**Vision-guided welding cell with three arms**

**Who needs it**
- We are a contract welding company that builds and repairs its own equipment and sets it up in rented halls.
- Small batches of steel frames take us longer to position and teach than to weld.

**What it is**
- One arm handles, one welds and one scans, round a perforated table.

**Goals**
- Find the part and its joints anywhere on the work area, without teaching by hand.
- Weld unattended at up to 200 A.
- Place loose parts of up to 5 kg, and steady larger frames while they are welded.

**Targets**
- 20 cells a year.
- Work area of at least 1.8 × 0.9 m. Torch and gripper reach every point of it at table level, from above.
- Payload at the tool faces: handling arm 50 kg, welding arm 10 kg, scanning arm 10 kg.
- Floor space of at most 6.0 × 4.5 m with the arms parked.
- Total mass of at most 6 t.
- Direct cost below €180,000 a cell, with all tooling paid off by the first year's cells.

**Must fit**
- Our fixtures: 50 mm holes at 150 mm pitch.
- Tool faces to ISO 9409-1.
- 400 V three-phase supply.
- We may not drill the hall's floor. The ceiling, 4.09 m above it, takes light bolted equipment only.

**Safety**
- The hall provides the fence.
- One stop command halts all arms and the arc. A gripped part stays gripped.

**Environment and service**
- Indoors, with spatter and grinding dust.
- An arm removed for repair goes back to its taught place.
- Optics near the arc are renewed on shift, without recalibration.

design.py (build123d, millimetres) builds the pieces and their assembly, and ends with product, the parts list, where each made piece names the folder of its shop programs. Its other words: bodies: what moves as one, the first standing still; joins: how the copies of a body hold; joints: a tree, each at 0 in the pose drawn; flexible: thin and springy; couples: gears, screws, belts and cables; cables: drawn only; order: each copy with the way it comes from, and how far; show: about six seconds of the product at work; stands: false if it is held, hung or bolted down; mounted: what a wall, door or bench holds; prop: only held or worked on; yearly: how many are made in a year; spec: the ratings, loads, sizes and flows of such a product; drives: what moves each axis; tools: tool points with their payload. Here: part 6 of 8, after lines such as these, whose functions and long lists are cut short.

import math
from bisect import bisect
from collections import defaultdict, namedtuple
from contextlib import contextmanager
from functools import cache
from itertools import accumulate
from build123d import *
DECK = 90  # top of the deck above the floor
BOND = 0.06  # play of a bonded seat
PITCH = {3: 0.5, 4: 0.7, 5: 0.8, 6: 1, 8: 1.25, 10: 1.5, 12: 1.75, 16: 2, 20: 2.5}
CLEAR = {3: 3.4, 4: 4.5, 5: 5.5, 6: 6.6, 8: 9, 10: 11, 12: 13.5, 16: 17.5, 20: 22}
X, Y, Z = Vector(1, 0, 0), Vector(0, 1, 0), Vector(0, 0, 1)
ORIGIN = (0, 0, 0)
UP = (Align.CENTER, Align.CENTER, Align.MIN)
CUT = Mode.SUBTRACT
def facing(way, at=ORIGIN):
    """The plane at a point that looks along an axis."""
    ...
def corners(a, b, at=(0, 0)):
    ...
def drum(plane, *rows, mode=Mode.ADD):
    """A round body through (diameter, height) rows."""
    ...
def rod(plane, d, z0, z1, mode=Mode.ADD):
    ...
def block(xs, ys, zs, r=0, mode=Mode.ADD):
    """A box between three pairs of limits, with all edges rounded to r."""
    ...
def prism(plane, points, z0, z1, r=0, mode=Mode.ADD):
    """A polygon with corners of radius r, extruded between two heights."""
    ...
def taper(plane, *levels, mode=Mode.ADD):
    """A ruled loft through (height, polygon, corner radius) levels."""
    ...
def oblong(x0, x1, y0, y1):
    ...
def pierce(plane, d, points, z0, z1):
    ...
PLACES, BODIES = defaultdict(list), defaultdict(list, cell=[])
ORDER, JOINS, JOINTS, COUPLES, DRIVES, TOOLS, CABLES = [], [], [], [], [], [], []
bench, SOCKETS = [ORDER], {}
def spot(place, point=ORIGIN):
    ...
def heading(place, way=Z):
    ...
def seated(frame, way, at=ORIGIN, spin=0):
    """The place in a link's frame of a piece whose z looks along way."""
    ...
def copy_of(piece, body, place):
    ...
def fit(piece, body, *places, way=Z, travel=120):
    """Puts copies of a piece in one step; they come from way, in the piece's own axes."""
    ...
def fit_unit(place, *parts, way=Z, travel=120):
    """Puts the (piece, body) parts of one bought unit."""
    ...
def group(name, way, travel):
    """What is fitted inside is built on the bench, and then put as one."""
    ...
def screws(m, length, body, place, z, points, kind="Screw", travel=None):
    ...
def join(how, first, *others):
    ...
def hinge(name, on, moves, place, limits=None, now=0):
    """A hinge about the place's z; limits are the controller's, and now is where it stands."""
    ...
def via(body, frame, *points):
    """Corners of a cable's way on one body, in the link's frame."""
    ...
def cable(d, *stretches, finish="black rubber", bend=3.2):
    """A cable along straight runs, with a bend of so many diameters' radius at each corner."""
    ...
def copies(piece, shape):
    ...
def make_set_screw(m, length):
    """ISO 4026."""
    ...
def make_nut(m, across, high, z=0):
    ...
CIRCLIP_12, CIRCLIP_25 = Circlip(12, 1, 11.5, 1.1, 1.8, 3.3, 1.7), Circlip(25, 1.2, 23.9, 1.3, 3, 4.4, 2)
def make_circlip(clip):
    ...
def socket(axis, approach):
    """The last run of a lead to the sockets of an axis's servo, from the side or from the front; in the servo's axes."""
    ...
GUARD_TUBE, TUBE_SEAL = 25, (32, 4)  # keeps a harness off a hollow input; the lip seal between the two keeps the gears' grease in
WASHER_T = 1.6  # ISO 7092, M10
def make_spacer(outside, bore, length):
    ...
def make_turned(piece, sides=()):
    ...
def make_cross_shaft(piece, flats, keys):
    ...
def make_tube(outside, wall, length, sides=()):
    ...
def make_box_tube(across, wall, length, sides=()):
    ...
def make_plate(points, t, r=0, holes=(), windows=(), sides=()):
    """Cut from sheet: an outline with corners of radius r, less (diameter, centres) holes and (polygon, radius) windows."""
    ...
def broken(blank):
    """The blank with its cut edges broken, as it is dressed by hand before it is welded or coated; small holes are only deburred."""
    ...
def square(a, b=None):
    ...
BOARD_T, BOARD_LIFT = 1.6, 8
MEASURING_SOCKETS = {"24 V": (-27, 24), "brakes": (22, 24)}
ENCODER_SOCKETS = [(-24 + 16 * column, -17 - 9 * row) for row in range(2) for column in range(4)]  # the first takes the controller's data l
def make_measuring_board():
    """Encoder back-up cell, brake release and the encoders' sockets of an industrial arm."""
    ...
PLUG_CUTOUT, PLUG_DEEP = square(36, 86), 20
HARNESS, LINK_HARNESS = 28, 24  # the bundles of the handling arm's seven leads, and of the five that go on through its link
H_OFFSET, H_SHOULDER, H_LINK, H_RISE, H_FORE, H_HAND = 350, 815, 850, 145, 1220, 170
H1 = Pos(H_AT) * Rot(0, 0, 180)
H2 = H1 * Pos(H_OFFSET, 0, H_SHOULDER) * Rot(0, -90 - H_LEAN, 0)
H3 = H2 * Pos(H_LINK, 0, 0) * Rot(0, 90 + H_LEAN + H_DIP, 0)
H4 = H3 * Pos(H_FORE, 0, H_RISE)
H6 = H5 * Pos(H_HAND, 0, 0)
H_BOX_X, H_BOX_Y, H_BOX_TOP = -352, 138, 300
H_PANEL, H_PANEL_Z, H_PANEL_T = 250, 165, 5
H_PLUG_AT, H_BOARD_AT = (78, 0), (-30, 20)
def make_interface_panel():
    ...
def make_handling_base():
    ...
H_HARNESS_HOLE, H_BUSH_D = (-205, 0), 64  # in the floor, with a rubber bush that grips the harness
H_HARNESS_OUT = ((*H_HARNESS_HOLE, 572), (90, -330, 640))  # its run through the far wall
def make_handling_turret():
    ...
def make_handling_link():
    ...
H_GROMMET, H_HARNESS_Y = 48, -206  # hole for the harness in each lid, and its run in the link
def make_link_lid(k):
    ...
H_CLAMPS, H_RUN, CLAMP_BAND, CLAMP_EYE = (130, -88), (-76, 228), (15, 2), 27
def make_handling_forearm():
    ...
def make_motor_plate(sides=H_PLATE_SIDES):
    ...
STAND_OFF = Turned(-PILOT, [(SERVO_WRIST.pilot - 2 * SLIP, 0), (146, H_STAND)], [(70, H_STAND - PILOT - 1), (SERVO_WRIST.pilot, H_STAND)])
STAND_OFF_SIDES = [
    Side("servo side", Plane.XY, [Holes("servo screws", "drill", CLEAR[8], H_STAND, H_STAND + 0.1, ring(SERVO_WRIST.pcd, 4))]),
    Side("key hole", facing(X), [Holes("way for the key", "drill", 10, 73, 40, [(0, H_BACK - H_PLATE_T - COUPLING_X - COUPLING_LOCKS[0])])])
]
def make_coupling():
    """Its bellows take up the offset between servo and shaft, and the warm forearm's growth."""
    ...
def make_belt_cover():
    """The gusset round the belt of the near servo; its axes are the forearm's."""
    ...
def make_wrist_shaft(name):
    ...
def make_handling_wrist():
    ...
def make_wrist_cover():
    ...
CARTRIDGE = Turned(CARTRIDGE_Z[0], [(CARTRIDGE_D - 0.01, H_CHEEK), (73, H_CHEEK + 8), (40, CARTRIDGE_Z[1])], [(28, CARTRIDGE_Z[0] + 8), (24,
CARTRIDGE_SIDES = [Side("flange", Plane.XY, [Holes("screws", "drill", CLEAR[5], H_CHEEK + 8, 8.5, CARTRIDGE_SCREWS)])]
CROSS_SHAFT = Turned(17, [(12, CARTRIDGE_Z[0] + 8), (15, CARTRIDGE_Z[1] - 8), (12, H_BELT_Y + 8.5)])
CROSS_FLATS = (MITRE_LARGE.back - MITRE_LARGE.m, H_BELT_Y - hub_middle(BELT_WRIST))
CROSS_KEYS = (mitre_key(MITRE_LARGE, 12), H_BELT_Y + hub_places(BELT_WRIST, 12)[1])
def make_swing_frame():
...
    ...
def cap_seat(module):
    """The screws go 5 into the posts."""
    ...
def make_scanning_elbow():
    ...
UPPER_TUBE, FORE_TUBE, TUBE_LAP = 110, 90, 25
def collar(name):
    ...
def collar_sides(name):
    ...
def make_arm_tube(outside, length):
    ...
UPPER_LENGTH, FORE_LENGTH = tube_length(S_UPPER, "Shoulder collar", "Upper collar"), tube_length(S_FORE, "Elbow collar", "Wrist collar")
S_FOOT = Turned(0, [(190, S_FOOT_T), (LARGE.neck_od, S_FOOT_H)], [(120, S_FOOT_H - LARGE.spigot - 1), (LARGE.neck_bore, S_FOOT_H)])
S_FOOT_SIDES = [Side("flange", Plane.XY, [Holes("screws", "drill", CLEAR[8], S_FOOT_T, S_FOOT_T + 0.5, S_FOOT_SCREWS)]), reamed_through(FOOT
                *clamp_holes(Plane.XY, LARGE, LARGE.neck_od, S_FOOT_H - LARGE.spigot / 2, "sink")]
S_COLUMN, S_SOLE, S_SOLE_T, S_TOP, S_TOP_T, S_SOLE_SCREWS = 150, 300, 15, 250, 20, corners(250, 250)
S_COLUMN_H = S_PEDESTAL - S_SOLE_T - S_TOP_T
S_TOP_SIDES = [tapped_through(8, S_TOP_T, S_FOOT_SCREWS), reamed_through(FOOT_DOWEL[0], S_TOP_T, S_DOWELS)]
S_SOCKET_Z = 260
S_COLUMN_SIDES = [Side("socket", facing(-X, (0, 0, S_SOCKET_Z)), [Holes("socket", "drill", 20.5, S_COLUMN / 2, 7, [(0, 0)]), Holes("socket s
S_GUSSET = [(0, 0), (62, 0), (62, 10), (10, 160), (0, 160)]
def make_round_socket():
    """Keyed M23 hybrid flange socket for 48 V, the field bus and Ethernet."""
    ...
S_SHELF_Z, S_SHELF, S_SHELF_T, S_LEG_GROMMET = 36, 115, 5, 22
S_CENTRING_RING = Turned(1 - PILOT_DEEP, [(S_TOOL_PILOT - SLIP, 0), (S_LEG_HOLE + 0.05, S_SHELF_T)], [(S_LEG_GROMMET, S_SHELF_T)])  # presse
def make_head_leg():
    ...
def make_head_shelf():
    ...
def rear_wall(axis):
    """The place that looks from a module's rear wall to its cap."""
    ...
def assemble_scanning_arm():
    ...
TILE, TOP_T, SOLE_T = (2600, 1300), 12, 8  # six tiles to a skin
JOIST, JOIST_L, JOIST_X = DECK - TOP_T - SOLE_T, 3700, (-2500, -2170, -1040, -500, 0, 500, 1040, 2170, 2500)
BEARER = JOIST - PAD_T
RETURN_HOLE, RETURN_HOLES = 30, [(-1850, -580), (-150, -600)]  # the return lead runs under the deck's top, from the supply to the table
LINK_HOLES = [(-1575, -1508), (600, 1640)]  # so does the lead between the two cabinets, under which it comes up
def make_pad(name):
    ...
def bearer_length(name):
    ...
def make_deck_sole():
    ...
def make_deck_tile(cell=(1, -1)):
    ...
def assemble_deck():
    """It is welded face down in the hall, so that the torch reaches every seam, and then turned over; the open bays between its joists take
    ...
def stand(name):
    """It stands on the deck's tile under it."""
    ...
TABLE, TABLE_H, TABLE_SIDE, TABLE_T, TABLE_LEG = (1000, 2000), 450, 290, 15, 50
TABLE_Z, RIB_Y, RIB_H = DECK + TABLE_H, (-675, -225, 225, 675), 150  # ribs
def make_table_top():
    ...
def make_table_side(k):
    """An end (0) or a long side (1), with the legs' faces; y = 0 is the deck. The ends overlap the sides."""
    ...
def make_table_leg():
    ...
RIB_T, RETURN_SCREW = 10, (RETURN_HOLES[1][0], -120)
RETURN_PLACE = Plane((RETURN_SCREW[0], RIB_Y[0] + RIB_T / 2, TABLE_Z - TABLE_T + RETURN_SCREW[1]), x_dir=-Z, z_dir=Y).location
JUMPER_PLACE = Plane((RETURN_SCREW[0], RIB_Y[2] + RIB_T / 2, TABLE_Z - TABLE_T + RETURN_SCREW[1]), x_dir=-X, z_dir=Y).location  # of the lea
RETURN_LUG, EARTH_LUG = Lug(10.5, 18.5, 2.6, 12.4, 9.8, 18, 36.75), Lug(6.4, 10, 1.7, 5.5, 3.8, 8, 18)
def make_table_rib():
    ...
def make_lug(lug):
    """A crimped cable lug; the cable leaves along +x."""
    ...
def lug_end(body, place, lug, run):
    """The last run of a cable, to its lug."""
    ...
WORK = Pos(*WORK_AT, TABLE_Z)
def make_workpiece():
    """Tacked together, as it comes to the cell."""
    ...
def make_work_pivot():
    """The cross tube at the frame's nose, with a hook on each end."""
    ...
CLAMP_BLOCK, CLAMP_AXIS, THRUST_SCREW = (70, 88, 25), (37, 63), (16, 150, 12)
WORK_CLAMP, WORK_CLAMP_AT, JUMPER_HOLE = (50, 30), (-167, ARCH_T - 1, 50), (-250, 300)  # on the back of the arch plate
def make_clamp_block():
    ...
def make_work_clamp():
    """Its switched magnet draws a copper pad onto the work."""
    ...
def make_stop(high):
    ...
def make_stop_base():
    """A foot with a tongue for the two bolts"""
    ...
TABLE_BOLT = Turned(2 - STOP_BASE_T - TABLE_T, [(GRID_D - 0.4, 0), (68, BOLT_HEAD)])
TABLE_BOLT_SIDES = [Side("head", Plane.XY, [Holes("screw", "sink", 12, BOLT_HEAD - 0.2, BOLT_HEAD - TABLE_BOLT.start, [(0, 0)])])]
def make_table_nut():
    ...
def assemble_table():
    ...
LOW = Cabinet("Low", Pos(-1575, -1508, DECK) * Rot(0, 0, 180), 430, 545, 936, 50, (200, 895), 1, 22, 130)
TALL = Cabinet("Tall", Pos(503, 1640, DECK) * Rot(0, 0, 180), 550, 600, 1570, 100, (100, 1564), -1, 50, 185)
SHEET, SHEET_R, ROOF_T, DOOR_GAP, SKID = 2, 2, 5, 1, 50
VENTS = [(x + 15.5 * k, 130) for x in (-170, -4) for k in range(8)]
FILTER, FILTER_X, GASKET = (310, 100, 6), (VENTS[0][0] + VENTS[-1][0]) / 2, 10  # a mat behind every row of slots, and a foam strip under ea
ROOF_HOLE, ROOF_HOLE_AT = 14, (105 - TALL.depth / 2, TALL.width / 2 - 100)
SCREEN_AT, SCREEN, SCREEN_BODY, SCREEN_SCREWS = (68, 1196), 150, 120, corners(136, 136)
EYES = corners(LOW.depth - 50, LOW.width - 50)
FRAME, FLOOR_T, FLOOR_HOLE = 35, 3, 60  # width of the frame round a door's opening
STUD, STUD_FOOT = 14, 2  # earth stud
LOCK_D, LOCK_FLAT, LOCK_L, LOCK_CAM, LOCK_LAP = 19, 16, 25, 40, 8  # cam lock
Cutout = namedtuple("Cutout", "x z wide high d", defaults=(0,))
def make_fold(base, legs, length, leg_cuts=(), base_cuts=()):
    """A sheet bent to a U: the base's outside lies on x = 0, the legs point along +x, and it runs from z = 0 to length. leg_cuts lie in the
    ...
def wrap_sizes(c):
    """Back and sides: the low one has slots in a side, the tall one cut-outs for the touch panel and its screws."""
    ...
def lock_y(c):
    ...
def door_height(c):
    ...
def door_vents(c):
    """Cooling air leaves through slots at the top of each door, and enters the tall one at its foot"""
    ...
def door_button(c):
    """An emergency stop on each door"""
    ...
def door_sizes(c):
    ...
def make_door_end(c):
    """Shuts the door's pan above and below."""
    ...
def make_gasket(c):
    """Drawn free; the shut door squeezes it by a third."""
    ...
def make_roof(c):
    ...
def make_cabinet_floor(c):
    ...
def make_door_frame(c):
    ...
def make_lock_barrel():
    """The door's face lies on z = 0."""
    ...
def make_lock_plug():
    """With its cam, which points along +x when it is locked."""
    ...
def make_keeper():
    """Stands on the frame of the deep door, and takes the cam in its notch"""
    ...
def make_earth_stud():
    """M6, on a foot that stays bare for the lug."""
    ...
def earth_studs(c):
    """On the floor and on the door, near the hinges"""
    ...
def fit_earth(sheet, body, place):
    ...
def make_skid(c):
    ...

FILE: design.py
def make_hinge_leaf(door):
    """Weld-on hinge about z; the leaves lie on y = 0, the door's toward +x."""
    with BuildPart() as leaf:
        block((4.3, 17) if door else (-26, -4.3), (0, 3), (-25, 25))
        for z0, z1 in ((-9.8, 9.8),) if door else ((-25, -10), (10, 25)):
            rod(facing(Z, (0, 4, 0)), 8, z0, z1)
            block((0, 5) if door else (-5, 0), (0.5, 3), (z0, z1))
        rod(facing(Z, (0, 4, 0)), 4.1 if door else 4, -12, 12, CUT if door else Mode.ADD)
    return leaf.part


def make_touch_panel():
    with BuildPart() as panel:
        prism(Plane.XY, square(SCREEN), 0, 8, 4)
        prism(Plane.XY, square(SCREEN_BODY), -14, 0)
        pierce(Plane.XY, 3, SCREEN_SCREWS, 0, 7)
    return panel.part


# Welding supply, sold with its fuses, earth, wire spool and drive, gas valve and robot interface; the origin is on the deck under its middle
SUPPLY_AT, SUPPLY, SUPPLY_Z = (-1472, -785, DECK), (538, 290), (85, 500)
SUPPLY_SOCKETS = {"hose": (95, 150), "return": (20, 150), "control": (-55, 150)}  # y, z on its back
SUPPLY_EYES, SUPPLY_WHEELS = [(SUPPLY[0] / 2 - 45, -30), (45 - SUPPLY[0] / 2, 110)], corners(SUPPLY[0] - 80, SUPPLY[1] - 44)


def make_supply_case():
    front = SUPPLY[0] / 2
    with BuildPart() as case:
        prism(Plane.XY, square(*SUPPLY), *SUPPLY_Z, 6)
        block((front, front + 14), (-95, 100), (135, 405), 3)  # fan housing
        block((front, front + 26), (-120, -10), (415, 490), 3)  # terminal cover
        for y, z, d in ((70, 450, 44), (-122, 392, 20), (-122, 350, 20)):  # sockets of the welding and control leads
            drum(facing(X, (front, y, z)), (d, 0), (d, 24), (d - 6, 28))
        for y, z in SUPPLY_SOCKETS.values():
            rod(facing(-X, (-front, y, z)), 36, 0, 12)
        for x, y in SUPPLY_WHEELS:  # castors
            rod(facing(Y, (x, y, 34)), 68, -11, 11)
            prism(facing(-Y, (x, y, 0)), [(-8, 28), (10, 28), (14, SUPPLY_Z[0]), (-40, SUPPLY_Z[0])], -15, 15, 4)
    return case.part


def make_supply_lid():
    with BuildPart() as lid:
        block((-SUPPLY[0] / 2 - 4, SUPPLY[0] / 2 + 14), (-SUPPLY[1] / 2 - 3, SUPPLY[1] / 2 + 3), (SUPPLY_Z[1], SUPPLY_Z[1] + 20), 4)
        pierce(Plane.XY, 10, SUPPLY_EYES, SUPPLY_Z[1] + 1, SUPPLY_Z[1] + 20)
    return lid.part


def make_supply_grille():
    with BuildPart() as grille:
        with BuildSketch(facing(X, (SUPPLY[0] / 2 + 14, 4, 270))):
            Rectangle(160, 240)
            with GridLocations(38, 16, 4, 14):
                Rectangle(30, 6, mode=CUT)
        extrude(amount=2)
    return grille.part


def fit_button(name, body, place):
    SOCKETS[name] = place
    fit_unit(place, ("Stop button body", body), ("Stop button head", name), travel=30)
    fit("Stop button nut", body, place, way=-Z, travel=30)
    fit("Stop button contacts", body, place, way=-Z, travel=30)
    JOINTS.append({"name": name, "type": "slide", "on": body, "moves": name, "at": spot(place), "axis": heading(place, -Z), "range": [0, BUTTON_TRAVEL]})


def fit_filter(sheet, body, place):
    join("magnet", fit("Filter mat", body, place, travel=20), sheet)


def assemble_cabinets():
    for c in (LOW, TALL):
        place, front, studs = c.place * Pos(0, 0, c.plinth), c.depth / 2, earth_studs(c)
        with group(f"{c.name} cabinet", [0, 0, 1], 20):
            wrap = fit(f"{c.name} wrap", "cell", place * Pos(-front, 0))
            floor = fit(f"{c.name} floor", "cell", place, way=-Z, travel=20)
            fit("Floor grommet", "cell", place, travel=20)
            fit_earth(floor, "cell", studs[0])
            frame = fit(f"{c.name} frame", "cell", seated(place, X, (front - 3, 0, 0)), travel=20)
            top = c.place * Pos(0, 0, c.height)
            with group(f"{c.name} roof", [0, 0, 1], 30):
                roof = fit(f"{c.name} roof", "cell", top * Pos(0, 0, -ROOF_T))
                if c is LOW:
                    eyes = [top * Pos(x, y) * Rot(0, 0, 90) for x, y in EYES]
                    fit("Eye bolt", "cell", *eyes, travel=25)
                    fit("Washer", "cell", *(eye * Pos(0, 0, -ROOF_T - WASHER_T) for eye in eyes), way=-Z, travel=20)
                    fit("Nut M10", "cell", *(eye * Pos(0, 0, -ROOF_T - WASHER_T) * Rot(180, 0, 0) for eye in eyes), travel=20)
                else:
                    join("press", roof, fit("Roof plug", "cell", top * Pos(*ROOF_HOLE_AT), travel=10))
            join("weld", wrap, floor, frame, roof)
            skids = [fit(f"{c.name} skid", "cell", c.place * Pos(-front, side * (c.width - SKID) / 2, c.plinth / 2) * Rot(0, 90, 0), way=X, travel=20) for side in (-1, 1)]
            join("weld", floor, *skids)
        for skid in skids:
            stand(skid)
        if c is LOW:
            fit_filter(wrap, "cell", seated(c.place, -Y, (FILTER_X, c.width / 2 - SHEET, VENTS[0][1])))
            bench[-1][-1] = {"put": bench[-1][-1]["put"], "path": [heading(c.place, way) for way in (-Y * 100, Z * 300, X * c.depth)]}  # through the doorway
        else:
            join("weld", frame, fit("Keeper", "cell", c.place * Pos(front, c.width / 2 - FRAME, sum(c.door) / 2 - 3), way=X, travel=20))
            fit("Touch panel", "cell", screen := seated(c.place, -X, (-front, *SCREEN_AT)), travel=30)
            screws(3, 8, "cell", screen * Rot(180, 0, 0), SHEET, SCREEN_SCREWS)
        body, edge = f"{c.name.lower()} door", c.place * Pos(front + DOOR_GAP / 2, c.hand * c.width / 2) * Rot(90 - 90 * c.hand, 0, 0)
        key, lock_place = f"{c.name.lower()} lock", c.place * Plane((front + c.rim, -c.hand * lock_y(c), sum(c.door) / 2), x_dir=Y * -c.hand, z_dir=X).location
        with group(body, heading(c.place, X), 40):
            door = fit(f"{c.name} door", body, pan := c.place * Pos(front + c.rim, 0, c.door[0] + DOOR_GAP) * Rot(0, 0, 180))
            join("weld", door, *fit(f"{c.name} door end", body, *(pan * Pos(0, 0, z) for z in (0, door_height(c) - SHEET)), way=X, travel=60))
            for z in door_vents(c):
                fit_filter(door, body, seated(pan, X, (SHEET, FILTER_X, z)))
            fit_button(f"{c.name.lower()} stop button", body, seated(pan, -X, (0, 0, door_button(c).z)))
            fit_earth(door, body, studs[1])
            barrel = fit("Lock barrel", body, lock_place, travel=30)
            fit("Lock nut", body, lock_place, way=-Z, travel=30)
            plug = fit("Lock plug", key, lock_place, way=-Z, travel=40)
        bench[-1][-1] = {"put": [f"@{body}"], "path": [[round(v * (LOCK_LAP + 2), 3) for v in heading(lock_place, -X)], [round(v * 40, 3) for v in heading(c.place, X)]]}
        for z in (c.door[0] + 95, sum(c.door) / 2 + 10, c.door[1] - 75):
            fixed, moving = fit_unit(Pos(0, 0, z) * edge, ("Hinge leaf", "cell"), ("Hinge door leaf", body), way=Y, travel=20)
            join("weld", wrap, fixed)
            join("weld", door, moving)
        join("glue", frame, gasket := copy_of(f"{c.name} gasket", "cell", seated(c.place, X, (front, 0, sum(c.door) / 2))))
        door_open = {name: heading(c.place, X * 150) for part in (body, key, f"{c.name.lower()} stop button") for name in BODIES[part]}
        bench[-1].append({"put": [gasket], "path": [heading(c.place, X * 35), heading(c.place, Y * -c.hand * (c.width + 20))], "aside": door_open})
        hinge(body, "cell", body, edge * Pos(0, 4), (0, c.swing))
        JOINTS[-1].update(holds_by="hand", after={key: 90})
        hinge(key, body, key, lock_place, (0, 90))
        JOINTS[-1]["holds_by"] = [barrel, plug]
    stand(fit_unit(Pos(SUPPLY_AT), ("Supply case", "cell"), ("Supply lid", "cell"), ("Supply grille", "cell"), travel=20)[0])
    fit("Eye bolt", "cell", *(Pos(SUPPLY_AT) * Pos(x, y, SUPPLY_Z[1] + 20) for x, y in SUPPLY_EYES), travel=25)


# ================================================================ desk and computer
DESK_AT, DESK, DESK_H, DESK_T = (1780, 1590), (1480, 800), 756, 72
DESK_LEG, DESK_LEGS, DESK_RAIL, DESK_RAIL_Z = 80, corners(1280, 638, (20, -35)), 60, 140
DESK_RAIL_L, DESK_Z = DESK_LEGS[1][1] - DESK_LEGS[0][1] - DESK_LEG, DECK + DESK_H
DESK_BEAM_L, DESK_BAYS = DESK_LEGS[2][0] - DESK_LEGS[0][0] - DESK_LEG, 3  # a frame of two beams and four rails lies under the top


BUTTON_CUT, BUTTON_DEEP, BUTTON_TRAVEL = Cutout(44, 1250, 30, 30, 22.3), 47, 5  # emergency stop, in the edge at which the operator sits
DESK_SIZES = DESK[1], DESK_T, DESK[0], [BUTTON_CUT]  # folded from sheet: the top with its long edges
BUTTON = seated(Pos(*DESK_AT, DESK_Z), Y, (BUTTON_CUT.z - DESK[0] / 2, DESK[1] / 2, -BUTTON_CUT.x), 90)


def make_button_body():
    """The sheet's face lies on z = 0."""
    with BuildPart() as body:
        drum(Plane.XY, (22, -13), (22, 0), (29.5, 0), (29.5, 10), (27.5, 11))
        rod(Plane.XY, 18.3, 10 - BUTTON_TRAVEL, 11, CUT)
    return body.part


def make_button_head():
    with BuildPart() as head:
        drum(Plane.XY, (18, 10), (18, 20), (40, 20), (40, 39))
        fillet(head.edges().sort_by(Axis.Z)[-1], 9.5)
    return head.part


def make_button_nut():
    with BuildPart() as nut:
        with BuildSketch(Plane.XY.offset(-SHEET)):
            Circle(14.5)
            Circle(11, mode=CUT)
            with PolarLocations(14.5, 12):
                Circle(1.45, mode=CUT)
        extrude(amount=-6)
    return nut.part


def make_button_contacts():
    with BuildPart() as contacts:
        prism(Plane.XY, square(29.5), -19, -13, 2)
        block((-10, 10), (-19, 19), (-BUTTON_DEEP, -19))
    return contacts.part


def make_desk_end():
    return make_plate(oblong(SHEET, DESK_T, SHEET - DESK[1] / 2, DESK[1] / 2 - SHEET), SHEET, SHEET_R + 0.5)


def make_computer():
    """19-inch, 4U; its front faces +y."""
    with BuildPart() as computer:
        block((-213, 213), (-230, 230), (0, 177), 2)
        block((-241, 241), (230, 233), (0, 177))
        for x in (-228, 228):  # handles
            block((x - 5, x + 5), (233, 270), (35, 142))
            block((x - 5, x + 5), (233, 260), (45, 132), mode=CUT)
    return computer.part


def make_monitor():
    """24-inch, on a V foot; it faces +y."""
    screen = Plane((0, 110, 262), x_dir=X, z_dir=Vector(0, -1, -0.16))
    with BuildPart() as monitor:
        taper(screen, (0, square(532, 322), 4), (14, square(532, 322), 4), (56, square(370, 210), 10))
        block((-36, 36), (-10, 22), (70, 305), 10)
        block((-28, 28), (10, 62), (215, 275))
        taper(Plane.XY, (10, oblong(-34, 34, -26, 30), 6), (76, oblong(-26, 26, -4, 18), 6))
        prism(Plane.XY, [(-45, -40), (45, -40), (205, 90), (170, 125), (0, 25), (-170, 125), (-205, 90)], 0, 12, 6)
    return monitor.part


def make_keyboard():
    with BuildPart() as keyboard:
        block((-212, 212), (-66, 66), (0, 16), 5)
        with Locations((0, 0, 16)), GridLocations(22, 22, 18, 5):
            Box(18, 18, 5, align=UP)
    return keyboard.part


def make_mouse():
    with BuildPart() as mouse:
        prism(Plane.XY, square(60, 104), 0, 32, 28)
        fillet(mouse.faces().sort_by(Axis.Z)[-1].edges(), 22)
    return mouse.part


DESK_SET = {"Computer": (1322, 1645), "Monitor": (1955, 1580), "Keyboard": (1990, 1812), "Mouse": (1677, 1820)}


def assemble_desk():
    middle = Pos(*DESK_AT, DECK)
    with group("desk", [0, 0, 1], 20):
        top = fit("Desk top", "cell", place := middle * Pos(-DESK[0] / 2, 0, DESK_H) * Rot(0, 90, 0))
        fit_button("stop button", "cell", BUTTON)
        ends = [fit("Desk end", "cell", place * Pos(0, 0, z), way=X, travel=80) for z in (0, DESK[0] - SHEET)]
        legs = [fit("Desk leg", "cell", middle * Pos(x, y), way=-Z, travel=80) for x, y in DESK_LEGS]
        join("weld", top, *ends, *legs)
        for (x, y), near, far in zip(DESK_LEGS[1::2], legs[::2], legs[1::2]):
            join("weld", fit("Desk rail", "cell", middle * Pos(x, y - DESK_LEG / 2, DESK_RAIL_Z) * Rot(90, 0, 0), way=X, travel=90), near, far)
        (x0, y0), (x1, y1), level = DESK_LEGS[0], DESK_LEGS[3], DESK_H - SHEET - DESK_RAIL / 2
        inset = (DESK_LEG - DESK_RAIL) / 2
        beams = fit("Desk beam", "cell", *(seated(middle, X, (x0 + DESK_LEG / 2, y, level)) for y in (y0 + inset, y1 - inset)), way=-Y, travel=80)
        for beam, pair in zip(beams, (legs[::2], legs[1::2])):
            join("weld", beam, top, *pair)
        for k in range(DESK_BAYS + 1):
            rail = fit("Desk rail", "cell", middle * Pos(x0 + (x1 - x0) * k / DESK_BAYS, y1 - DESK_LEG / 2, level) * Rot(90, 0, 0), way=-Y, travel=80)
            join("weld", rail, top, *{0: legs[:2], DESK_BAYS: legs[2:]}.get(k, beams))
    for leg in legs:
        stand(leg)
    for name, at in DESK_SET.items():
        join("rests", fit(name, "cell", Pos(*at, DESK_Z), travel=20), top)


# ================================================================ cameras, on a post from the ceiling
CEILING, POST, BAR_Z, BAR, BAR_T = DECK + 4000, 80, DECK + 2886, (40, 900), 8
CAMERA_Y, CAMERA, CAMERA_DROP, CAMERA_SIDES = 190, 44, 56, (Rot(0, 0, 0), Rot(0, 0, 180))
POST_PLATE, POST_PLATE_T, POST_LENGTH = 220, 12, CEILING - 12 - BAR_Z - BAR_T
BAR_HOLES = [(0, y) for y in (-425, 425)]


def make_camera_bar():
    return make_plate(square(*BAR), BAR_T, 3, [(9, BAR_HOLES), (14, [(0, 0)])])


def make_camera_hanger():
    return make_plate(oblong(-BAR[0] / 2, BAR[0] / 2, -CAMERA_DROP - 66, 0), 6, 0, [(CLEAR[4], [(x, -CAMERA_DROP - 32) for x in (-11, 11)])])


def make_camera():
    """Machine vision camera with its lens, looking down from z = 0."""
    with BuildPart() as camera:
        block((-CAMERA / 2, CAMERA / 2), (-CAMERA / 2, CAMERA / 2), (-64, 0), 3)
        drum(Plane.XY, (30, -112), (30, -92), (26, -90), (26, -64))
        rod(Plane.XY, 24, -112, -108, CUT)
        rod(Plane.XY, 14, 0, 16)  # socket
        pierce(facing(Y), 4, [(-11, 32), (11, 32)], CAMERA / 2 - 8, CAMERA / 2)
    return camera.part


CAMERA_THREADS = [{"male": False, "d": 4, "pitch": PITCH[4], "from": [x, CAMERA / 2, -32], "to": [x, CAMERA / 2 - 8, -32]} for x in (-11, 11)]


def assemble_cameras():
    plate = fit("Post plate", "cell", Pos(0, 0, CEILING - POST_PLATE_T), way=-Z, travel=20)
    post = fit("Post", "cell", Pos(0, 0, BAR_Z + BAR_T), way=-Z, travel=20)
    bar = fit("Camera bar", "cell", Pos(0, 0, BAR_Z), way=-Z, travel=20)
    join("weld", post, plate, bar)
    for side in CAMERA_SIDES:
        join("weld", bar, fit("Camera hanger", "cell", side * Pos(0, CAMERA_Y + CAMERA / 2 + 6, BAR_Z) * Rot(90, 0, 0), way=-Y, travel=20))
    for side in CAMERA_SIDES:
        fit("Camera", "cell", place := side * Pos(0, CAMERA_Y, BAR_Z - CAMERA_DROP), way=-Y, travel=20)
        screws(4, 12, "cell", seated(place, Y), CAMERA / 2 + 6, [(-11, 32), (11, 32)])


def lay_board_leads(arm, frame, x, y, z, encoders):
    """From the back of the base's plug, on the panel at x, y, z, to the sockets of the measuring board: 24 V, brakes, data and the encoders."""
    pins = [(side, rise) for rise in (-18, 18, -26, 26, -34) for side in (-7, 7)]
    for k, (at, (side, rise)) in enumerate(zip([*MEASURING_SOCKETS.values(), *ENCODER_SOCKETS[:encoders + 1]], pins)):
        reach = 22 + 3.5 * k
        cable(3 if k > 1 else 4, via("cell", frame, (x - H_PANEL_T - PLUG_DEEP, y + side, z + rise), (x + BOARD_LIFT + BOARD_T + reach, y + side, z + rise)),
              via("cell", SOCKETS[f"{arm} board"], (*at, reach), (*at, 7)), bend=3)


def lay_handling_cables():
    """The harness lies in a loop round the base's column, and runs through the link. It crosses to the forearm where the link never comes, and runs back in two clamps; leads branch off at its breakouts."""
    first, second, third, last, hole = (-152, -59, 584), (-100, -117, 596), (260, -190, 170), (-150, *H_RUN), H_HARNESS_HOLE
    cable(HARNESS, via("cell", H1, (H_BOX_X - H_PANEL_T - PLUG_DEEP, H_PLUG_AT[0], H_PANEL_Z), (-215, H_PLUG_AT[0], H_PANEL_Z), (-135, 200, 195), (5, 238, 195), (135, 188, 195)),
          via("H turret", H1, (135, 188, 385), (5, 240, 385), (-135, 192, 385), (*hole, 385), H_HARNESS_OUT[0], first), bend=3)
    cable(HARNESS, via("H turret", H1, first, second))
    cable(LINK_HARNESS, via("H turret", H1, second, H_HARNESS_OUT[1]), via("H link", H2, (0, -362, 0), (0, H_HARNESS_Y, 0), (H_LINK, H_HARNESS_Y, 0), (H_LINK, -352, 0)),
          via("H forearm", H3, (260, -330, 150), third), bend=3)
    cable(LINK_HARNESS, via("H forearm", H3, third, (260, H_RUN[0] - 4, H_RUN[1] - 2), (H_CLAMPS[0] + 20, *H_RUN), last), bend=3)
    lay_board_leads("H", H1, H_BOX_X, H_PLUG_AT[0], H_PANEL_Z, 7)
    cable(10, via("H turret", H1, second), socket("H1", (0, 0, 150)))
    cable(10, via("H turret", H1, first, (-135, 125, 600), (250, 125, 620)), socket("H2", (0, 0, 165)))
    cable(9, via("H forearm", H3, last, (-185, -82, 190), (-165, -82, 60), (-165, 115, 56)), socket("H3", (0, 0, 110)))
    cable(8, via("H forearm", H3, last, (-200, -74, 200), (-215, -74, 60)), socket("H4", (0, 0, 80)))
    cable(8, via("H forearm", H3, last), socket("H5", (250, 0, 0)))
    cable(8, via("H forearm", H3, last), socket("H flange shaft", (-95, 0, 0)))
    # the gripper's is a coiled cord past the wrist, so that axes 4 and 6 can turn; its coils and ties are not drawn
    cable(8, via("H forearm", H3, third, (330, -96, 125), (880, -84, 105)), via("H wrist", H4, (-220, -140, -50), (-20, -150, -70)),
          via("H hand", H6, (-70, -125, -10), (95, -100, 56), (95, 0, 56), (ACTUATOR_SOCKET, 0, 56)))


def lay_welding_cables():
    """The harness rises through axis 1, passes axes 2 and 3 in conduits, and runs through axis 4 to the wrist."""
    (fx, fy, fz), port, conduit = W_FOOT_FLANGE.origin, W_CASING_PORT, {"finish": "#cfcfcf plastic", "bend": 2.6}
    low, high = ((x, W_ARM_FACE, 0) for x in W_ARM_PORTS)
    (x, _, z), first, second = W_PANEL_PLANE.origin, (0, 0, 342), (W_WRIST_REAR - 40, 0, 0)
    cable(20, via("cell", W1, (x - H_PANEL_T - PLUG_DEEP, W_PLUG_AT[0], z), (-95, W_PLUG_AT[0], z), (0, 0, z)), via("W turret", W1, first), bend=3)
    cable(16, via("W turret", W1, first, (0, 0, 385), (fx, fy, 440), (fx, fy, fz)))
    lay_board_leads("W", W1, x, W_PLUG_AT[0], z, 6)
    cable(W_CONDUIT, via("W turret", W1, (fx, fy, fz), (fx, fy - 14, 178), (190, -245, 400)), via("W arm", W2, (W_ARM_PORTS[0] - 22, -290, -8), low), **conduit)
    cable(16, via("W arm", W2, low, (low[0] + 5, -140, 0), (high[0] - 5, -140, 0), high))
    # the elbow's conduit is 570 long; with the arm stretched, the shortest way between its flanges at three diameters' radius is 470
    cable(W_CONDUIT, via("W arm", W2, high, (high[0] + 18, -345, 0)), via("W casing", W3, (port[0] + 14, -372, port[2] + 14), port), **conduit)
    cable(7, via("W turret", W1, first, (58, 22, 338)), socket("W1", (-58, 0, 0)))
    cable(8, via("W turret", W1, first, (72, 26, 356)), socket("W2", (-75, 0, 0)))
    cable(7, via("W casing", W3, port, (150, -10, 30)), socket("W3", (0, 0, 66)))
    cable(5, via("W casing", W3, port, (178, -34, 47), (122, -36, 45), (122, -36, 97)), socket("W4", (0, 0, 44)))
    cable(11, via("W casing", W3, port, (182, -14, 42), (103, -42, 37), (103, -44, 150), (82, -10, W_RISE), (140, 0, W_RISE)), via("W forearm", W4, second))
    cable(5, via("W forearm", W4, second, (-440, 14, 22), (-415, 22, 37), (-380, 24, 37)), socket("W5", (37, 0, 0)))
    cable(5, via("W forearm", W4, second, (-450, 6, 19)), socket("W6", (36, 0, 0)))


def lay_welding_circuit():
    """Current, gas and wire go from the supply through the feeder to the torch, in bends that the wire's liner allows; the current comes back through the work clamp."""
    torch, last, supply, back, under = W6 * TORCH_PLACE, (-160, 0, 0), Pos(SUPPLY_AT), -SUPPLY[0] / 2 - 12, SOLE_T + 7
    (rear, front), (near, far), round_joists = FEEDER[0], RETURN_HOLES, -JOIST_L / 2 - 8
    cable(22, via("cell", supply, (back, *SUPPLY_SOCKETS["hose"]), (back - 190, *SUPPLY_SOCKETS["hose"])),
          via("cell", Pos(0, 0, DECK + 11), (-1950, -250, 0), (-1900, 600, 0), (-1490, 600, 0)),  # the slack that the arm draws through the guide
          via("W turret", W1 * W_GUIDE.location * Pos(GUIDE_RING), (-335, 0, 0), (200, 0, 0)), via("W casing", W3, (-170, *FEEDER_LINE), (rear - 8, *FEEDER_LINE)), bend=7)
    # the torch cable, 1340 long, stands in a free bow over the forearm; at the ends of their ranges axes 4, 5 and 6 need 1150 of it
    cable(20, via("W casing", W3, (front + 16, *FEEDER_LINE), (370, *FEEDER_LINE), (470, 125, 470), (880, 60, 520)), via("W flange", torch, (-280, 0, 0), last), bend=7.5)
    cable(20, via("W flange", torch, last, (-130, 0, 0)))
    cable(14, via("cell", supply, (back, *SUPPLY_SOCKETS["return"]), (back - 70, *SUPPLY_SOCKETS["return"])),
          via("cell", Pos(), (*near, DECK + 110), (*near, under), (near[0], round_joists, under), (far[0], round_joists, under), (*far, under), (*far, DECK + 100)), lug_end("cell", RETURN_PLACE, RETURN_LUG, 50))
    cable(14, lug_end("cell", JUMPER_PLACE, RETURN_LUG, 45)[::-1], via("cell", Pos(*JUMPER_HOLE, TABLE_Z), (0, 0, RETURN_SCREW[1] - TABLE_T), (0, 0, WORK_CLAMP_AT[2])),
          via("cell", seated(WORK, Y, WORK_CLAMP_AT), (0, 0, WORK_CLAMP[1])), bend=3)
    cable(5, via("W flange", torch, last), via("W flange", W6 * W_HEAD_PLACE, (-40, 0, HEAD_PORT), (STEREO[0][0], 0, HEAD_PORT)))
    cable(3, via("W flange", torch, last), via("W flange", W6, (46, 0, 39.5)))  # the shock sensor's
    inlet, (y, z) = HEAD_L + FRAME_T + SHIELD_T + KNIFE[2] / 2, (KNIFE[0] / 2 + 9, WINDOW_Z + SHIELD_SCREWS[0][1])
    cable(4, via("W flange", torch, last), via("W flange", W6 * W_HEAD_PLACE, (-30, -y, z), (inlet - 40, -y, z), (inlet - 20, -y - 20, z), (inlet, -y - 20, z), (inlet, -y, z)), finish="#3a7bd5 plastic", bend=3)  # the air knife's tube


def board_edge(axis):
    """From the neck of a module to the room of its board."""
    body, place, module = SOCKETS[axis]
    slot = module.drum / 2 - DRUM_WALL - 4.5
    return via(body, place, (slot, 0, module.neck_z), (slot, 0, rear_floor(module) - 4))


def board_middle(axis):
    return via(SOCKETS[axis][0], rear_wall(axis), (0, 0, TUBE_END))

def lay_module_leads(axis, from_shaft, from_neck):
    """Loose cores to the board's sockets, from the two cables, the motor and the brake; they pass the board's rim and are plugged in from the cap's side."""
    (body, _, module), back, mouth = SOCKETS[axis], rear_wall(axis), BOARD_TOP + 10
    over, rim, motor = mouth + 7, DRIVE_BOARD_D / 2 + 1.5, module.motor
    winding = rear_floor(module) - stack_floor(module) + (motor.length - motor.stack) / 2

    def plug(socket, dx, dy):
        x, y = DRIVE_SOCKETS[socket]
        return via(body, back, (x + dx, y + dy, over), (x + dx, y + dy, mouth))

    for k in range(-2, 3):  # a twisted pair to each column of the plugs: four of 48 V and its return, and the bus
        if from_shaft:
            cable(2.2, via(body, back, (0, 1.5 * k, TUBE_END), (0, 2.2 * k, over)), plug(from_shaft, 0, 3 * k), bend=3)
        cable(2.2, board_edge(axis)[-1:], via(body, back, (DRIVE_FLAT + 4, 2.2 * k, DRIVE_LIFT), (DRIVE_FLAT + 4, 2.2 * k, over)), plug(from_neck, 0, 3 * k), bend=3)
    for k in (-1, 1):  # the two ends of the brake's coil
        cable(1.2, via(body, back * SOLENOID, (k, 7, 8)), via(body, back, (1.5 * k, -rim, 8), (1.5 * k, -rim, over)), plug("brake", 1.5 * k, 0), bend=3)
    for k in (-1, 0, 1):  # the motor's three phases, each to a column of its plug
        x, lead = DRIVE_SOCKETS["motor"][0] + 3 * k, lead_radius(module)
        cable(1.5, via(body, back, (1.5 * k, lead, winding), (1.5 * k, lead, 0), (x, rim, 9), (x, rim + 0.5, over)), plug("motor", 3 * k, 0), bend=3)


def lay_scanning_cables():
    """A cable for 48 V and the bus from board to board, through each hollow shaft, in which it twists; the stereo head's Ethernet lead runs beside it, and over each board."""
    socket_z, port, data = S_SOLE_T + S_SOCKET_Z - S_PEDESTAL, S_SHELF_Z + HEAD_PORT, []
    runs = [via("cell", S1, (10 - S_COLUMN / 2, 0, socket_z), (0, 0, socket_z)) + board_middle("S1"), board_edge("S1")[::-1] + board_middle("S2"), board_edge("S2")[::-1] + board_edge("S3"),
            board_middle("S3") + via("S forearm", S3, ORIGIN) + board_edge("S4"), board_middle("S4") + board_edge("S5"), board_middle("S5") + board_edge("S6")]
    for k, run in enumerate(runs, 1):
        axis, inward = f"S{k}", k > 2
        lay_module_leads(axis, *(("out" if k < 6 else None, "in") if inward else ("in", "out")))
        aside = Vector(heading(SOCKETS[f"S{k - (k in (2, 3))}"][1], Y))
        cable(CHAIN_D, [(body, at - aside * DATA_D / 2) for body, at in run], bend=3)
        hop = via(SOCKETS[axis][0], rear_wall(axis), (0, -4, BOARD_TOP + 17), (DRIVE_FLAT + 5, -4, BOARD_TOP + 17))
        data += [(body, at + aside * CHAIN_D / 2) for body, at in run] + (hop[::-1] if inward else hop)
    cable(DATA_D, data, board_middle("S6"), via("S flange", S6, (30, 0, 0), (30, 62, 0), (-28, 62, port), (-28, 0, port), (STEREO[0][0], 0, port)), bend=3)


def lay_cell_cables():
    for side in CAMERA_SIDES:
        cable(5, via("cell", side * Pos(0, 0, BAR_Z), (0, CAMERA_Y, 16 - CAMERA_DROP), (0, CAMERA_Y, -20), (0, 3, -20), (0, 3, CEILING - BAR_Z)))
    back = 14 - TALL.depth / 2
    cable(6, via("cell", TALL.place, (back, *SCREEN_AT), (back + 40, *SCREEN_AT), (back + 40, SCREEN_AT[0], TALL.plinth + 3)))  # the touch panel's, down to the controller
    for c in (LOW, TALL):  # each door's earth wire
        floor, door = (stud * Pos(0, 0, STUD_FOOT) for stud in earth_studs(c))
        body, high = f"{c.name.lower()} door", c.door[0] - c.plinth + 60
        slack = via("cell", floor, *([(50, 0, high)] if c is LOW else [(50, 0, 40), (-20, 0, 110), (10, 0, 170), (75, 0, 150), (90, 0, high)]))  # the tall door swings further
        cable(4, lug_end("cell", floor, EARTH_LUG, 20)[::-1], slack, lug_end(body, door, EARTH_LUG, 25), finish="#9ec21e plastic")
        # its stop button's lead crosses to the hinges, runs down beside them, and lies in a bight on the floor, which the door draws on
        x, y, z = c.depth / 2 + c.rim - BUTTON_DEEP - 35, c.hand * (c.width / 2 - 100), c.door[0] + DOOR_GAP + door_button(c).z
        lying = c.plinth + FLOOR_T + 3
        cable(6, via(body, c.place, (x + 35, 0, z), (x, 0, z), (x, y, z - 60), (x, y, c.door[0] + 260)),
              via("cell", c.place, (c.depth / 2 - 110, y, c.door[0] + 140), (40, y, lying), (-120, y, lying), (-120, c.hand * 60, lying), (0, c.hand * 60, lying)), bend=4)
    (low, tall), below, round_joists = LINK_HOLES, SOLE_T + 30, -JOIST_L / 2 - 6
    cable(10, via("cell", Pos(), (*low, DECK + LOW.plinth + 12), (*low, below), (low[0], round_joists, below), (tall[0], round_joists, below), (*tall, below), (*tall, DECK + 50)),
          via("cell", TALL.place, (-12, 10, 55), (-12, 10, TALL.plinth + 12)))  # from cabinet to cabinet: the stop's two channels and Ethernet
    back, (y, z) = -SUPPLY[0] / 2 - 12, SUPPLY_SOCKETS["control"]
    cable(10, via("cell", Pos(SUPPLY_AT), (back, y, z), (back - 60, y, z), (back - 90, y - 150, 5)),
          via("cell", LOW.place, (LOW.depth / 2 + 60, 0, 5), (14, 0, 5), (14, 0, LOW.plinth + 12)))  # the supply's control lead
    (lx, ly), (tx, ty, _), lying = DESK_LEGS[1], spot(TALL.place), DECK + 3  # the stop button's two channels, down a leg and up into the tall cabinet
    lx, ly = DESK_AT[0] + lx, DESK_AT[1] + ly + DESK_LEG / 2 + 3
    cable(6, via("cell", BUTTON, (0, 0, -BUTTON_DEEP), (0, 0, -BUTTON_DEEP - 26)),
          via("cell", Pos(), (lx, ly, DESK_Z - BUTTON_CUT.x), (lx, ly, lying), (lx - 120, ly, lying), (tx + 300, ty, lying), (tx, ty, lying), (tx, ty, DECK + TALL.plinth + 12)))
    (cx, cy), (mx, my) = DESK_SET["Computer"], DESK_SET["Monitor"]
    edge = DESK_AT[0] - DESK[0] / 2 - 10
    cable(6, via("cell", Pos(0, 0, DESK_Z), (cx - 150, cy - 230, 30), (cx - 150, cy - 270, 8), (edge, cy - 270, 8)),
          via("cell", Pos(), (edge, cy - 270, lying), (tx + 300, ty - 60, lying), (tx, ty - 14, lying), (tx, ty - 14, DECK + TALL.plinth + 12)))  # the computer's Ethernet
    cable(6, via("cell", Pos(0, 0, DESK_Z), (cx + 150, cy - 230, 30), (cx + 150, cy - 290, 4), (mx - 150, cy - 290, 4), (mx - 90, my + 10, 60), (mx - 80, my + 62, 180)), finish="light grey plastic")


assemble_deck()
assemble_table()
assemble_scanning_arm()
assemble_welding_arm()
assemble_handling_arm()
assemble_cabinets()
assemble_desk()
assemble_cameras()
lay_handling_cables()
lay_welding_cables()
lay_welding_circuit()
lay_scanning_cables()
lay_cell_cables()

if __name__ == "__main__":
    assembly = Compound(children=[
        *copies("Handling base", make_handling_base()),  # Handling base
        *copies("Interface panel", broken(make_interface_panel())),  # Interface panel
        *copies("Handling turret", make_handling_turret()),  # Handling turret
        *copies("Handling link", make_handling_link()),  # Handling link
        *copies("Shoulder lid", broken(make_link_lid(0))),  # Shoulder lid
        *copies("Elbow lid", broken(make_link_lid(1))),  # Elbow lid
        *copies("Handling forearm", make_handling_forearm()),  # Handling forearm
        *copies("Motor plate", broken(make_motor_plate())),  # Motor plate
        *copies("Stand-off", make_turned(STAND_OFF, STAND_OFF_SIDES)),  # Stand-off
        *copies("Coupling", make_coupling()),  # Coupling
        *copies("Belt cover", make_belt_cover()),  # Belt cover
        *copies("Roll shaft", make_wrist_shaft("roll")),  # Roll shaft
        *copies("Bend shaft", make_wrist_shaft("bend")),  # Bend shaft
        *copies("Flange shaft", make_wrist_shaft("flange")),  # Flange shaft
        *copies("Handling wrist", make_handling_wrist()),  # Handling wrist
        *copies("Wrist cover", make_wrist_cover()),  # Wrist cover
        *copies("Cartridge", make_turned(CARTRIDGE, CARTRIDGE_SIDES)),  # Cartridge
        *copies("Cross shaft", make_cross_shaft(CROSS_SHAFT, CROSS_FLATS, CROSS_KEYS)),  # Cross shaft
        *copies("Swing frame", make_swing_frame()),  # Swing frame
        *copies("Handling flange", make_turned(H_FLANGE, H_FLANGE_SIDES)),  # Handling flange
        *copies("Insulating plate", make_turned(INSULATOR, INSULATOR_SIDES)),  # Insulating plate
        *copies("Insulating bush", make_turned(INSULATING_BUSH)),  # Insulating bush
        *copies("Gripper cradle", make_gripper_cradle()),  # Gripper cradle
        *copies("Fixed jaw", make_jaw(False)),  # Fixed jaw
        *copies("Fixed finger", make_finger(False)),  # Fixed finger
        *copies("Driven jaw", make_jaw(True)),  # Driven jaw
        *copies("Driven finger", make_finger(True)),  # Driven finger
        *copies("Jaw tip", make_turned(JAW_TIP)),  # Jaw tip
        *copies("Gripper actuator", make_gripper_actuator()),  # Gripper actuator
        *copies("Gripper shaft", make_gripper_shaft()),  # Gripper shaft
        *copies("Welding base plate", broken(make_welding_base_plate())),  # Welding base plate
        *copies("Welding base", make_welding_base()),  # Welding base
        *copies("Connector panel", broken(make_connector_panel())),  # Connector panel
        *copies("Gear wheel", make_gear(WHEEL, WHEEL_TEETH, WHEEL_SIDES)),  # Gear wheel
        *copies("Pinion", make_gear(PINION, PINION_TEETH, PINION_SIDES, keyed=True)),  # Pinion
        *copies("Welding turret", make_welding_turret()),  # Welding turret
        *copies("Swivel tube", make_tube(GUARD_TUBE - BOND, 1, SWIVEL_TUBE)),  # Swivel tube
        *copies("Chamber plug", make_chamber_plug()),  # Chamber plug
        *copies("Servo box", make_servo_box()),  # Servo box
        *copies("Welding lower arm", make_welding_lower_arm()),  # Welding lower arm
        *copies("Shoulder cap", make_hub_cap(0)),  # Shoulder cap
        *copies("Elbow cap", make_hub_cap(1)),  # Elbow cap
        *copies("Elbow casing", make_elbow_casing()),  # Elbow casing
        *copies("Barrel cap", make_barrel_cap()),  # Barrel cap
        *copies("Gear plate", make_gear_plate()),  # Gear plate
        *copies("Twist tube", make_tube(GUARD_TUBE - BOND, 1, TWIST_TUBE)),  # Twist tube
        *copies("Gear cover", make_gear_cover()),  # Gear cover
        *copies("Forearm neck", make_forearm_tube(0)),  # Forearm neck
        *copies("Outer race ring", make_turned(OUTER_RING, OUTER_RING_SIDES)),  # Outer race ring
        *copies("Inner race ring", make_turned(INNER_RING, INNER_RING_SIDES)),  # Inner race ring
        *copies("Forearm extension", make_forearm_tube(1)),  # Forearm extension
        *copies("Welding wrist", make_welding_wrist()),  # Welding wrist
        *copies("Wrist lid", broken(make_wrist_lid())),  # Wrist lid
        *copies("Rear belt case", make_belt_case("rear")),  # Rear belt case
        *copies("Front belt case", make_belt_case("front")),  # Front belt case
        *copies("Welding hand", make_welding_hand()),  # Welding hand
        *copies("Hand cap", make_cap(84, 7, W_HAND_SCREWS, 3, 56)),  # Hand cap
        *copies("Small cross shaft", make_cross_shaft(W_CROSS_SHAFT, W_CROSS_FLATS, W_CROSS_KEYS)),  # Small cross shaft
        *copies("Welding flange", make_turned(W_FLANGE, W_FLANGE_SIDES)),  # Welding flange
        *copies("Shock sensor", make_shock_sensor()),  # Shock sensor
        *copies("Shock ring", make_shock_ring()),  # Shock ring
        *copies("Torch bracket", broken(make_torch_bracket())),  # Torch bracket
        *copies("Torch", make_torch()),  # Torch
        *copies("Head tray", make_head_tray()),  # Head tray
        *copies("Head hood", make_head_hood()),  # Head hood
        *copies("Head window", make_glass(FILTER_GLASS)),  # Head window
        *copies("Head gasket", make_head_gasket()),  # Head gasket
        *copies("Cover glass", make_glass(COVER_GLASS)),  # Cover glass
        *copies("Glass frame", make_glass_frame()),  # Glass frame
        *copies("Spatter shield", make_spatter_shield()),  # Spatter shield
        *copies("Air knife", make_air_knife()),  # Air knife
        *copies("Stereo module", make_stereo_module()),  # Stereo module
        *copies("Wire feeder", make_wire_feeder()),  # Wire feeder
        *copies("Hose guide", make_hose_guide()),  # Hose guide
        *copies("Conduit flange", make_conduit_flange()),  # Conduit flange
        *copies("Pedestal sole", broken(make_plate(square(S_SOLE), S_SOLE_T, 10, [(CLEAR[12], S_SOLE_SCREWS)]))),  # Pedestal sole
        *copies("Pedestal column", make_box_tube(S_COLUMN, 6, S_COLUMN_H, S_COLUMN_SIDES)),  # Pedestal column
        *copies("Pedestal gusset", broken(make_plate(S_GUSSET, 10))),  # Pedestal gusset
        *copies("Pedestal top", broken(make_plate(square(S_TOP), S_TOP_T, 25, [(60, [(0, 0)])], sides=S_TOP_SIDES))),  # Pedestal top
        *copies("Round socket", make_round_socket()),  # Round socket
        *copies("Scanning foot", make_turned(S_FOOT, S_FOOT_SIDES)),  # Scanning foot
        *copies("Large housing", make_housing(LARGE)),  # Large housing
        *copies("Large rotor shaft", make_turned(rotor_shaft(LARGE))),  # Large rotor shaft
        *copies("Large hub", make_turned(hub(LARGE), hub_sides(LARGE))),  # Large hub
        *copies("Large cable tube", make_tube(CABLE_TUBE, 1, cable_tube_length(LARGE))),  # Large cable tube
        *copies("Large cap", make_drum_cap(LARGE, cap_post(LARGE), cap_seat(LARGE))),  # Large cap
        *copies("Medium housing", make_housing(MEDIUM)),  # Medium housing
        *copies("Medium rotor shaft", make_turned(rotor_shaft(MEDIUM))),  # Medium rotor shaft
        *copies("Medium hub", make_turned(hub(MEDIUM), hub_sides(MEDIUM))),  # Medium hub
        *copies("Medium cable tube", make_tube(CABLE_TUBE, 1, cable_tube_length(MEDIUM))),  # Medium cable tube
        *copies("Medium cap", make_drum_cap(MEDIUM, cap_post(MEDIUM), cap_seat(MEDIUM))),  # Medium cap
        *copies("Small housing", make_housing(SMALL)),  # Small housing
        *copies("Small rotor shaft", make_turned(rotor_shaft(SMALL))),  # Small rotor shaft
        *copies("Small hub", make_turned(hub(SMALL), hub_sides(SMALL))),  # Small hub
        *copies("Small cable tube", make_tube(CABLE_TUBE, 1, cable_tube_length(SMALL))),  # Small cable tube
        *copies("Small cap", make_drum_cap(SMALL, cap_post(SMALL), cap_seat(SMALL))),  # Small cap
        *copies("Scanning elbow", make_scanning_elbow()),  # Scanning elbow
        *copies("Scanning elbow cap", make_drum_cap(MEDIUM, 0, CAP_SEAT)),  # Scanning elbow cap
        *copies("Shoulder collar", make_turned(collar("Shoulder collar"), collar_sides("Shoulder collar"))),  # Shoulder collar
        *copies("Upper collar", make_turned(collar("Upper collar"), collar_sides("Upper collar"))),  # Upper collar
        *copies("Elbow collar", make_turned(collar("Elbow collar"), collar_sides("Elbow collar"))),  # Elbow collar
        *copies("Wrist collar", make_turned(collar("Wrist collar"), collar_sides("Wrist collar"))),  # Wrist collar
        *copies("Upper tube", make_arm_tube(UPPER_TUBE, UPPER_LENGTH)),  # Upper tube
        *copies("Fore tube", make_arm_tube(FORE_TUBE, FORE_LENGTH)),  # Fore tube
        *copies("Scanning flange", make_turned(S_FLANGE, S_FLANGE_SIDES)),  # Scanning flange
        *copies("Brake star", make_brake_star()),  # Brake star
        *copies("Clutch hub", make_clutch_hub()),  # Clutch hub
        *copies("Pressure plate", make_pressure_plate()),  # Pressure plate
        *copies("Head leg", make_head_leg()),  # Head leg
        *copies("Centring ring", make_turned(S_CENTRING_RING)),  # Centring ring
        *copies("Head shelf", make_head_shelf()),  # Head shelf
        *copies("Drive board", make_drive_board()),  # Drive board
        *copies("Measuring board", make_measuring_board()),  # Measuring board
        *copies("Motor 85 stator", make_stator(LARGE.motor)),  # Motor 85 stator
        *copies("Motor 85 rotor", make_rotor(LARGE.motor)),  # Motor 85 rotor
        *copies("Motor 70 stator", make_stator(MEDIUM.motor)),  # Motor 70 stator
        *copies("Motor 70 rotor", make_rotor(MEDIUM.motor)),  # Motor 70 rotor
        *copies("Motor 50 stator", make_stator(SMALL.motor)),  # Motor 50 stator
        *copies("Motor 50 rotor", make_rotor(SMALL.motor)),  # Motor 50 rotor
        *copies("Brake solenoid", make_brake_solenoid()),  # Brake solenoid
        *copies("Friction washer", make_spacer(CLUTCH_D, CLUTCH_SLEEVE + 0.2, FRICTION_T)),  # Friction washer
        *copies("Large clutch spring", make_clutch_spring(*CLUTCH_SPRINGS["Large"])),  # Large clutch spring
        *copies("Medium clutch spring", make_clutch_spring(*CLUTCH_SPRINGS["Medium"])),  # Medium clutch spring
        *copies("Small clutch spring", make_clutch_spring(*CLUTCH_SPRINGS["Small"])),  # Small clutch spring
        *copies("Circlip 25", make_circlip(CIRCLIP_25)),  # Circlip 25
        *copies("Shim", make_spacer(35, CLUTCH_SLEEVE + 0.1, SHIM_T)),  # Shim
        *copies("Motor encoder ring", make_spacer(*MOTOR_RING_D, RING_T)),  # Motor encoder ring
        *copies("Output encoder ring", make_spacer(28, CABLE_TUBE + BOND, RING_T)),  # Output encoder ring
        *copies("Tube bush", make_tube_bush()),  # Tube bush
        *copies("Large joint seal", make_joint_seal(LARGE)),  # Large joint seal
        *copies("Medium joint seal", make_joint_seal(MEDIUM)),  # Medium joint seal
        *copies("Small joint seal", make_joint_seal(SMALL)),  # Small joint seal
        *copies("Deck sole", broken(make_deck_sole())),  # Deck sole
        *copies("Joist", make_box_tube(JOIST, 4, JOIST_L)),  # Joist
        *copies("Bearer", make_box_tube(BEARER, 5, bearer_length("Handling pad"))),  # Bearer
        *copies("Short bearer", make_box_tube(BEARER, 5, bearer_length("Scanning pad"))),  # Short bearer
        *copies("Handling pad", make_pad("Handling pad")),  # Handling pad
        *copies("Welding pad", make_pad("Welding pad")),  # Welding pad
        *copies("Scanning pad", make_pad("Scanning pad")),  # Scanning pad
        *copies("Deck tile", make_deck_tile()),  # Deck tile
        *copies("Left deck tile", make_deck_tile((-1, 0))),  # Left deck tile
        *copies("Right deck tile", make_deck_tile((1, 0))),  # Right deck tile
        *copies("Front deck tile", make_deck_tile((-1, -1))),  # Front deck tile
        *copies("Rear deck tile", make_deck_tile((1, 1))),  # Rear deck tile
        *copies("Table top", make_table_top()),  # Table top
        *copies("Table end", broken(make_table_side(0))),  # Table end
        *copies("Table side", broken(make_table_side(1))),  # Table side
        *copies("Table rib", make_table_rib()),  # Table rib
        *copies("Table leg", make_table_leg()),  # Table leg
        *copies("Stop", broken(make_stop(260))),  # Stop
        *copies("Tall stop", broken(make_stop(425))),  # Tall stop
        *copies("Stop base", broken(make_stop_base())),  # Stop base
        *copies("Clamp block", make_clamp_block()),  # Clamp block
        *copies("Table bolt", make_turned(TABLE_BOLT, TABLE_BOLT_SIDES)),  # Table bolt
        *copies("Table nut", make_table_nut()),  # Table nut
        *copies("Thrust screw", make_set_screw(*THRUST_SCREW[:2])),  # Thrust screw
        *copies("Return lug", make_lug(RETURN_LUG)),  # Return lug
        *copies("Work clamp", make_work_clamp()),  # Work clamp
        *copies("Earth lug", make_lug(EARTH_LUG)),  # Earth lug
        *copies("Earth stud", make_earth_stud()),  # Earth stud
        *copies("Nut M6", make_nut(6, 10, 5.2)),  # Nut M6
        *copies("Nut M10", make_nut(10, 16, 8.4)),  # Nut M10
        *copies("Washer", make_spacer(18, RETURN_LUG.hole, WASHER_T)),  # Washer
        *copies("Lock barrel", make_lock_barrel()),  # Lock barrel
        *copies("Lock plug", make_lock_plug()),  # Lock plug
        *copies("Lock nut", make_nut(LOCK_D, 22, 3, -SHEET - 3)),  # Lock nut
        *copies("Stop button body", make_button_body()),  # Stop button body
        *copies("Stop button head", make_button_head()),  # Stop button head
        *copies("Stop button nut", make_button_nut()),  # Stop button nut
        *copies("Stop button contacts", make_button_contacts()),  # Stop button contacts
        *copies("Workpiece", make_workpiece()),  # Workpiece
        *copies("Work pivot", make_work_pivot()),  # Work pivot
        *copies("Low wrap", broken(make_fold(*wrap_sizes(LOW)))),  # Low wrap
        *copies("Low floor", make_cabinet_floor(LOW)),  # Low floor
        *copies("Low frame", broken(make_door_frame(LOW))),  # Low frame
        *copies("Low roof", broken(make_roof(LOW))),  # Low roof
        *copies("Low skid", broken(make_skid(LOW))),  # Low skid
        *copies("Low door", broken(make_fold(*door_sizes(LOW)))),  # Low door
        *copies("Low door end", broken(make_door_end(LOW))),  # Low door end
        *copies("Low gasket", make_gasket(LOW)),  # Low gasket
        *copies("Tall wrap", broken(make_fold(*wrap_sizes(TALL)))),  # Tall wrap
        *copies("Tall floor", make_cabinet_floor(TALL)),  # Tall floor
        *copies("Tall frame", broken(make_door_frame(TALL))),  # Tall frame
        *copies("Tall roof", broken(make_roof(TALL))),  # Tall roof
        *copies("Tall skid", broken(make_skid(TALL))),  # Tall skid
        *copies("Tall door", broken(make_fold(*door_sizes(TALL)))),  # Tall door
        *copies("Tall door end", broken(make_door_end(TALL))),  # Tall door end
        *copies("Tall gasket", make_gasket(TALL)),  # Tall gasket
        *copies("Keeper", make_keeper()),  # Keeper
        *copies("Filter mat", make_plate(square(*FILTER[:2]), FILTER[2], 5)),  # Filter mat
        *copies("Hinge leaf", make_hinge_leaf(False)),  # Hinge leaf
        *copies("Hinge door leaf", make_hinge_leaf(True)),  # Hinge door leaf
        *copies("Touch panel", make_touch_panel()),  # Touch panel
        *copies("Supply case", make_supply_case()),  # Supply case
        *copies("Supply lid", make_supply_lid()),  # Supply lid
